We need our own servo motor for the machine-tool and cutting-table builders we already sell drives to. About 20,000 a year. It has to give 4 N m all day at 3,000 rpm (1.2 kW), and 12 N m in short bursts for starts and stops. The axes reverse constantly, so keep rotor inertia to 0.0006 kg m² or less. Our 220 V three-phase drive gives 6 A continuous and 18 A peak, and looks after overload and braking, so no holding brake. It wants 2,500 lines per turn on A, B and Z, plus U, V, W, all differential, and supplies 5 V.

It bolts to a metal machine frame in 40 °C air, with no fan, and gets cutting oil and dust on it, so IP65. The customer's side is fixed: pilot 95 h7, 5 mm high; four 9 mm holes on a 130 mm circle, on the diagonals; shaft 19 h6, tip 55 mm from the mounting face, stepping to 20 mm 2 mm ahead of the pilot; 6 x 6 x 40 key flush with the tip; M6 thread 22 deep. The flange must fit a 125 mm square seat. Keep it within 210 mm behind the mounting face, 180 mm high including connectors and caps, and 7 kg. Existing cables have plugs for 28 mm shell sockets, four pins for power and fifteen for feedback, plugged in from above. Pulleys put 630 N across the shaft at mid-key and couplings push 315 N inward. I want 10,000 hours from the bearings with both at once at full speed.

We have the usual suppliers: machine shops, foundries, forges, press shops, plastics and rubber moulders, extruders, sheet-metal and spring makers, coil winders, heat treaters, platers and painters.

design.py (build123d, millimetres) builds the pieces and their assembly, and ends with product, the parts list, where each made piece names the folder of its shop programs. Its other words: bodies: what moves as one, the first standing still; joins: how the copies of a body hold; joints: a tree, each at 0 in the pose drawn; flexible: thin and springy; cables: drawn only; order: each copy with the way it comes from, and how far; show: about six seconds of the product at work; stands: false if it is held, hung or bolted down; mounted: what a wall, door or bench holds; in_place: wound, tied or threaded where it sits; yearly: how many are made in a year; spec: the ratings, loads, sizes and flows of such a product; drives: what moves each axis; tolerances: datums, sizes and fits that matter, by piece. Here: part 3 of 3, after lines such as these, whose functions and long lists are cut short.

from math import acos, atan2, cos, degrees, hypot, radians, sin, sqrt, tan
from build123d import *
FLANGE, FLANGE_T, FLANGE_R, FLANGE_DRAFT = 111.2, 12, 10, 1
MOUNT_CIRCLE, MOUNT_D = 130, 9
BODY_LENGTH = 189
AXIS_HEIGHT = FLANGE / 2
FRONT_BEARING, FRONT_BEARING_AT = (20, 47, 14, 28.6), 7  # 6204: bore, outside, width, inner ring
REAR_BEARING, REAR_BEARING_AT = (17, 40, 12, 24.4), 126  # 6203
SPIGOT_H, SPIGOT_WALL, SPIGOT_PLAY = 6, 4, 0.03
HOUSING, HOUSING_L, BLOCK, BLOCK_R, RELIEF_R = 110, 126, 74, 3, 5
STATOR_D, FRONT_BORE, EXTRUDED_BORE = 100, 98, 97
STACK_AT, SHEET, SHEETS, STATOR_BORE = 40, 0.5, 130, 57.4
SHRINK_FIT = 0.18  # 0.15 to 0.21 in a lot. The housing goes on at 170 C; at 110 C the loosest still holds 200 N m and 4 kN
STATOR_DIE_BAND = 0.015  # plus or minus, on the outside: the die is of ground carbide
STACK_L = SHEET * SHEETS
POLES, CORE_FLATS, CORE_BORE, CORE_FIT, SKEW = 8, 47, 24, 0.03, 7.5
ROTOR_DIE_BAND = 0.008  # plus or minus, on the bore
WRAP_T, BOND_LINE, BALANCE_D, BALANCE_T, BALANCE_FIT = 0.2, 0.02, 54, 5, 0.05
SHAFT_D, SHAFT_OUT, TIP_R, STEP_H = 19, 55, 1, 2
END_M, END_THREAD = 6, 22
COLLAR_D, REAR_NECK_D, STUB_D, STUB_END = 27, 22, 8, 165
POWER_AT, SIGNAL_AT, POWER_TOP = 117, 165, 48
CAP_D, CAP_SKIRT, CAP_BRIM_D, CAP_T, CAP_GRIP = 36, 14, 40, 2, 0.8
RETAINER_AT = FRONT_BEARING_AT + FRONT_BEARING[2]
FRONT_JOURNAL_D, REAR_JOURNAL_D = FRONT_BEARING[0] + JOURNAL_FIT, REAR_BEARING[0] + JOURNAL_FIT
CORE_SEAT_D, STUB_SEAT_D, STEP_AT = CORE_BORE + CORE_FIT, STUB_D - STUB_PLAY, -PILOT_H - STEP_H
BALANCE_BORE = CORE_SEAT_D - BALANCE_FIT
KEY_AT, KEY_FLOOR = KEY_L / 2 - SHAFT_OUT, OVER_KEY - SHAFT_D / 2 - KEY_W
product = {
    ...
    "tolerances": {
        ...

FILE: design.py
        "Housing": {"general": "ISO 2768-mK", "datums": [[FRONT_BORE / 2 + 3, 0, 0], [FRONT_BORE / 2, 0, SPIGOT_H]],
                    "features": [{"at": [FRONT_BORE / 2, 0, SPIGOT_H], "size": "JS7", "ra": 1.6},
                                 {"at": [STATOR_D / 2, 0, HOUSING_L / 2], "size": "JS7", "position": 0.03, "ra": 1.6},
                                 {"at": [STATOR_D / 2 + 3, 0, HOUSING_L], "place": 0.05}]},
        "Shaft": {"general": "ISO 2768-mK", "datums": [[COLLAR_D / 2 - 2, 0, RETAINER_AT], [FRONT_JOURNAL_D / 2, 0, FRONT_BEARING_AT + 6]],
                  "features": [{"at": [0, SHAFT_D / 2, KEY_AT], "size": "h6", "position": 0.02, "ra": 0.8},
                               {"at": [0, FRONT_JOURNAL_D / 2, FRONT_BEARING_AT + 6], "size": "js5", "ra": 0.4},
                               {"at": [0, CORE_SEAT_D / 2, STACK_AT + STACK_L / 2], "size": "js6", "position": 0.015, "ra": 0.8},
                               {"at": [0, REAR_JOURNAL_D / 2, REAR_BEARING_AT + 7], "size": "js5", "position": 0.015, "ra": 0.4},
                               {"at": [0, STUB_SEAT_D / 2, STUB_END - 5], "size": "js6", "position": 0.015, "ra": 0.8},
                               {"at": [0, REAR_JOURNAL_D / 2 + 1, REAR_BEARING_AT], "place": 0.05}]},
        **{sheet: {"features": [{"at": [(STATOR_D + SHRINK_FIT) / 2, 0, SHEET / 2], "size": [-STATOR_DIE_BAND, STATOR_DIE_BAND]}]}
           for sheet in ("Stator lamination", "Stator end lamination")},
        **{sheet: {"features": [{"at": [0, CORE_BORE / 2, SHEET / 2], "size": [-ROTOR_DIE_BAND, ROTOR_DIE_BAND]}]}
           for sheet in ("Rotor lamination", "Rotor end lamination")},
        "Balance ring": {"general": "ISO 2768-mK", "datums": [[BALANCE_D / 2 - 4, 0, BALANCE_T], [BALANCE_BORE / 2, 0, BALANCE_T / 2]],
                         "features": [{"at": [BALANCE_BORE / 2, 0, BALANCE_T / 2], "size": "JS7", "ra": 1.6}]},
    },
    "stands": False,
    "mounted": ["Front shield-1"],
    "spec": {
        "size": [FLANGE, BODY_LENGTH + SHAFT_OUT, FLANGE + POWER_TOP + CAP_T], "grams": 6000, "volts": 220, "watts": 1200, "ip": 65, "rpm": 3000,
        "mates": [["Front shield-1", f"PCD {MOUNT_CIRCLE}"], ["Shaft-1", f"M{END_M}"]],
        "loads": [{"joint": "shaft", "newton_metres": 12},
                  {"on": "Shaft-1", "newtons": 630, "way": [0, 0, -1], "at": [0, KEY_AT, AXIS_HEIGHT]},
                  {"on": "Shaft-1", "newtons": 315, "way": [0, 1, 0], "at": [0, -SHAFT_OUT, AXIS_HEIGHT]}],
    },
}
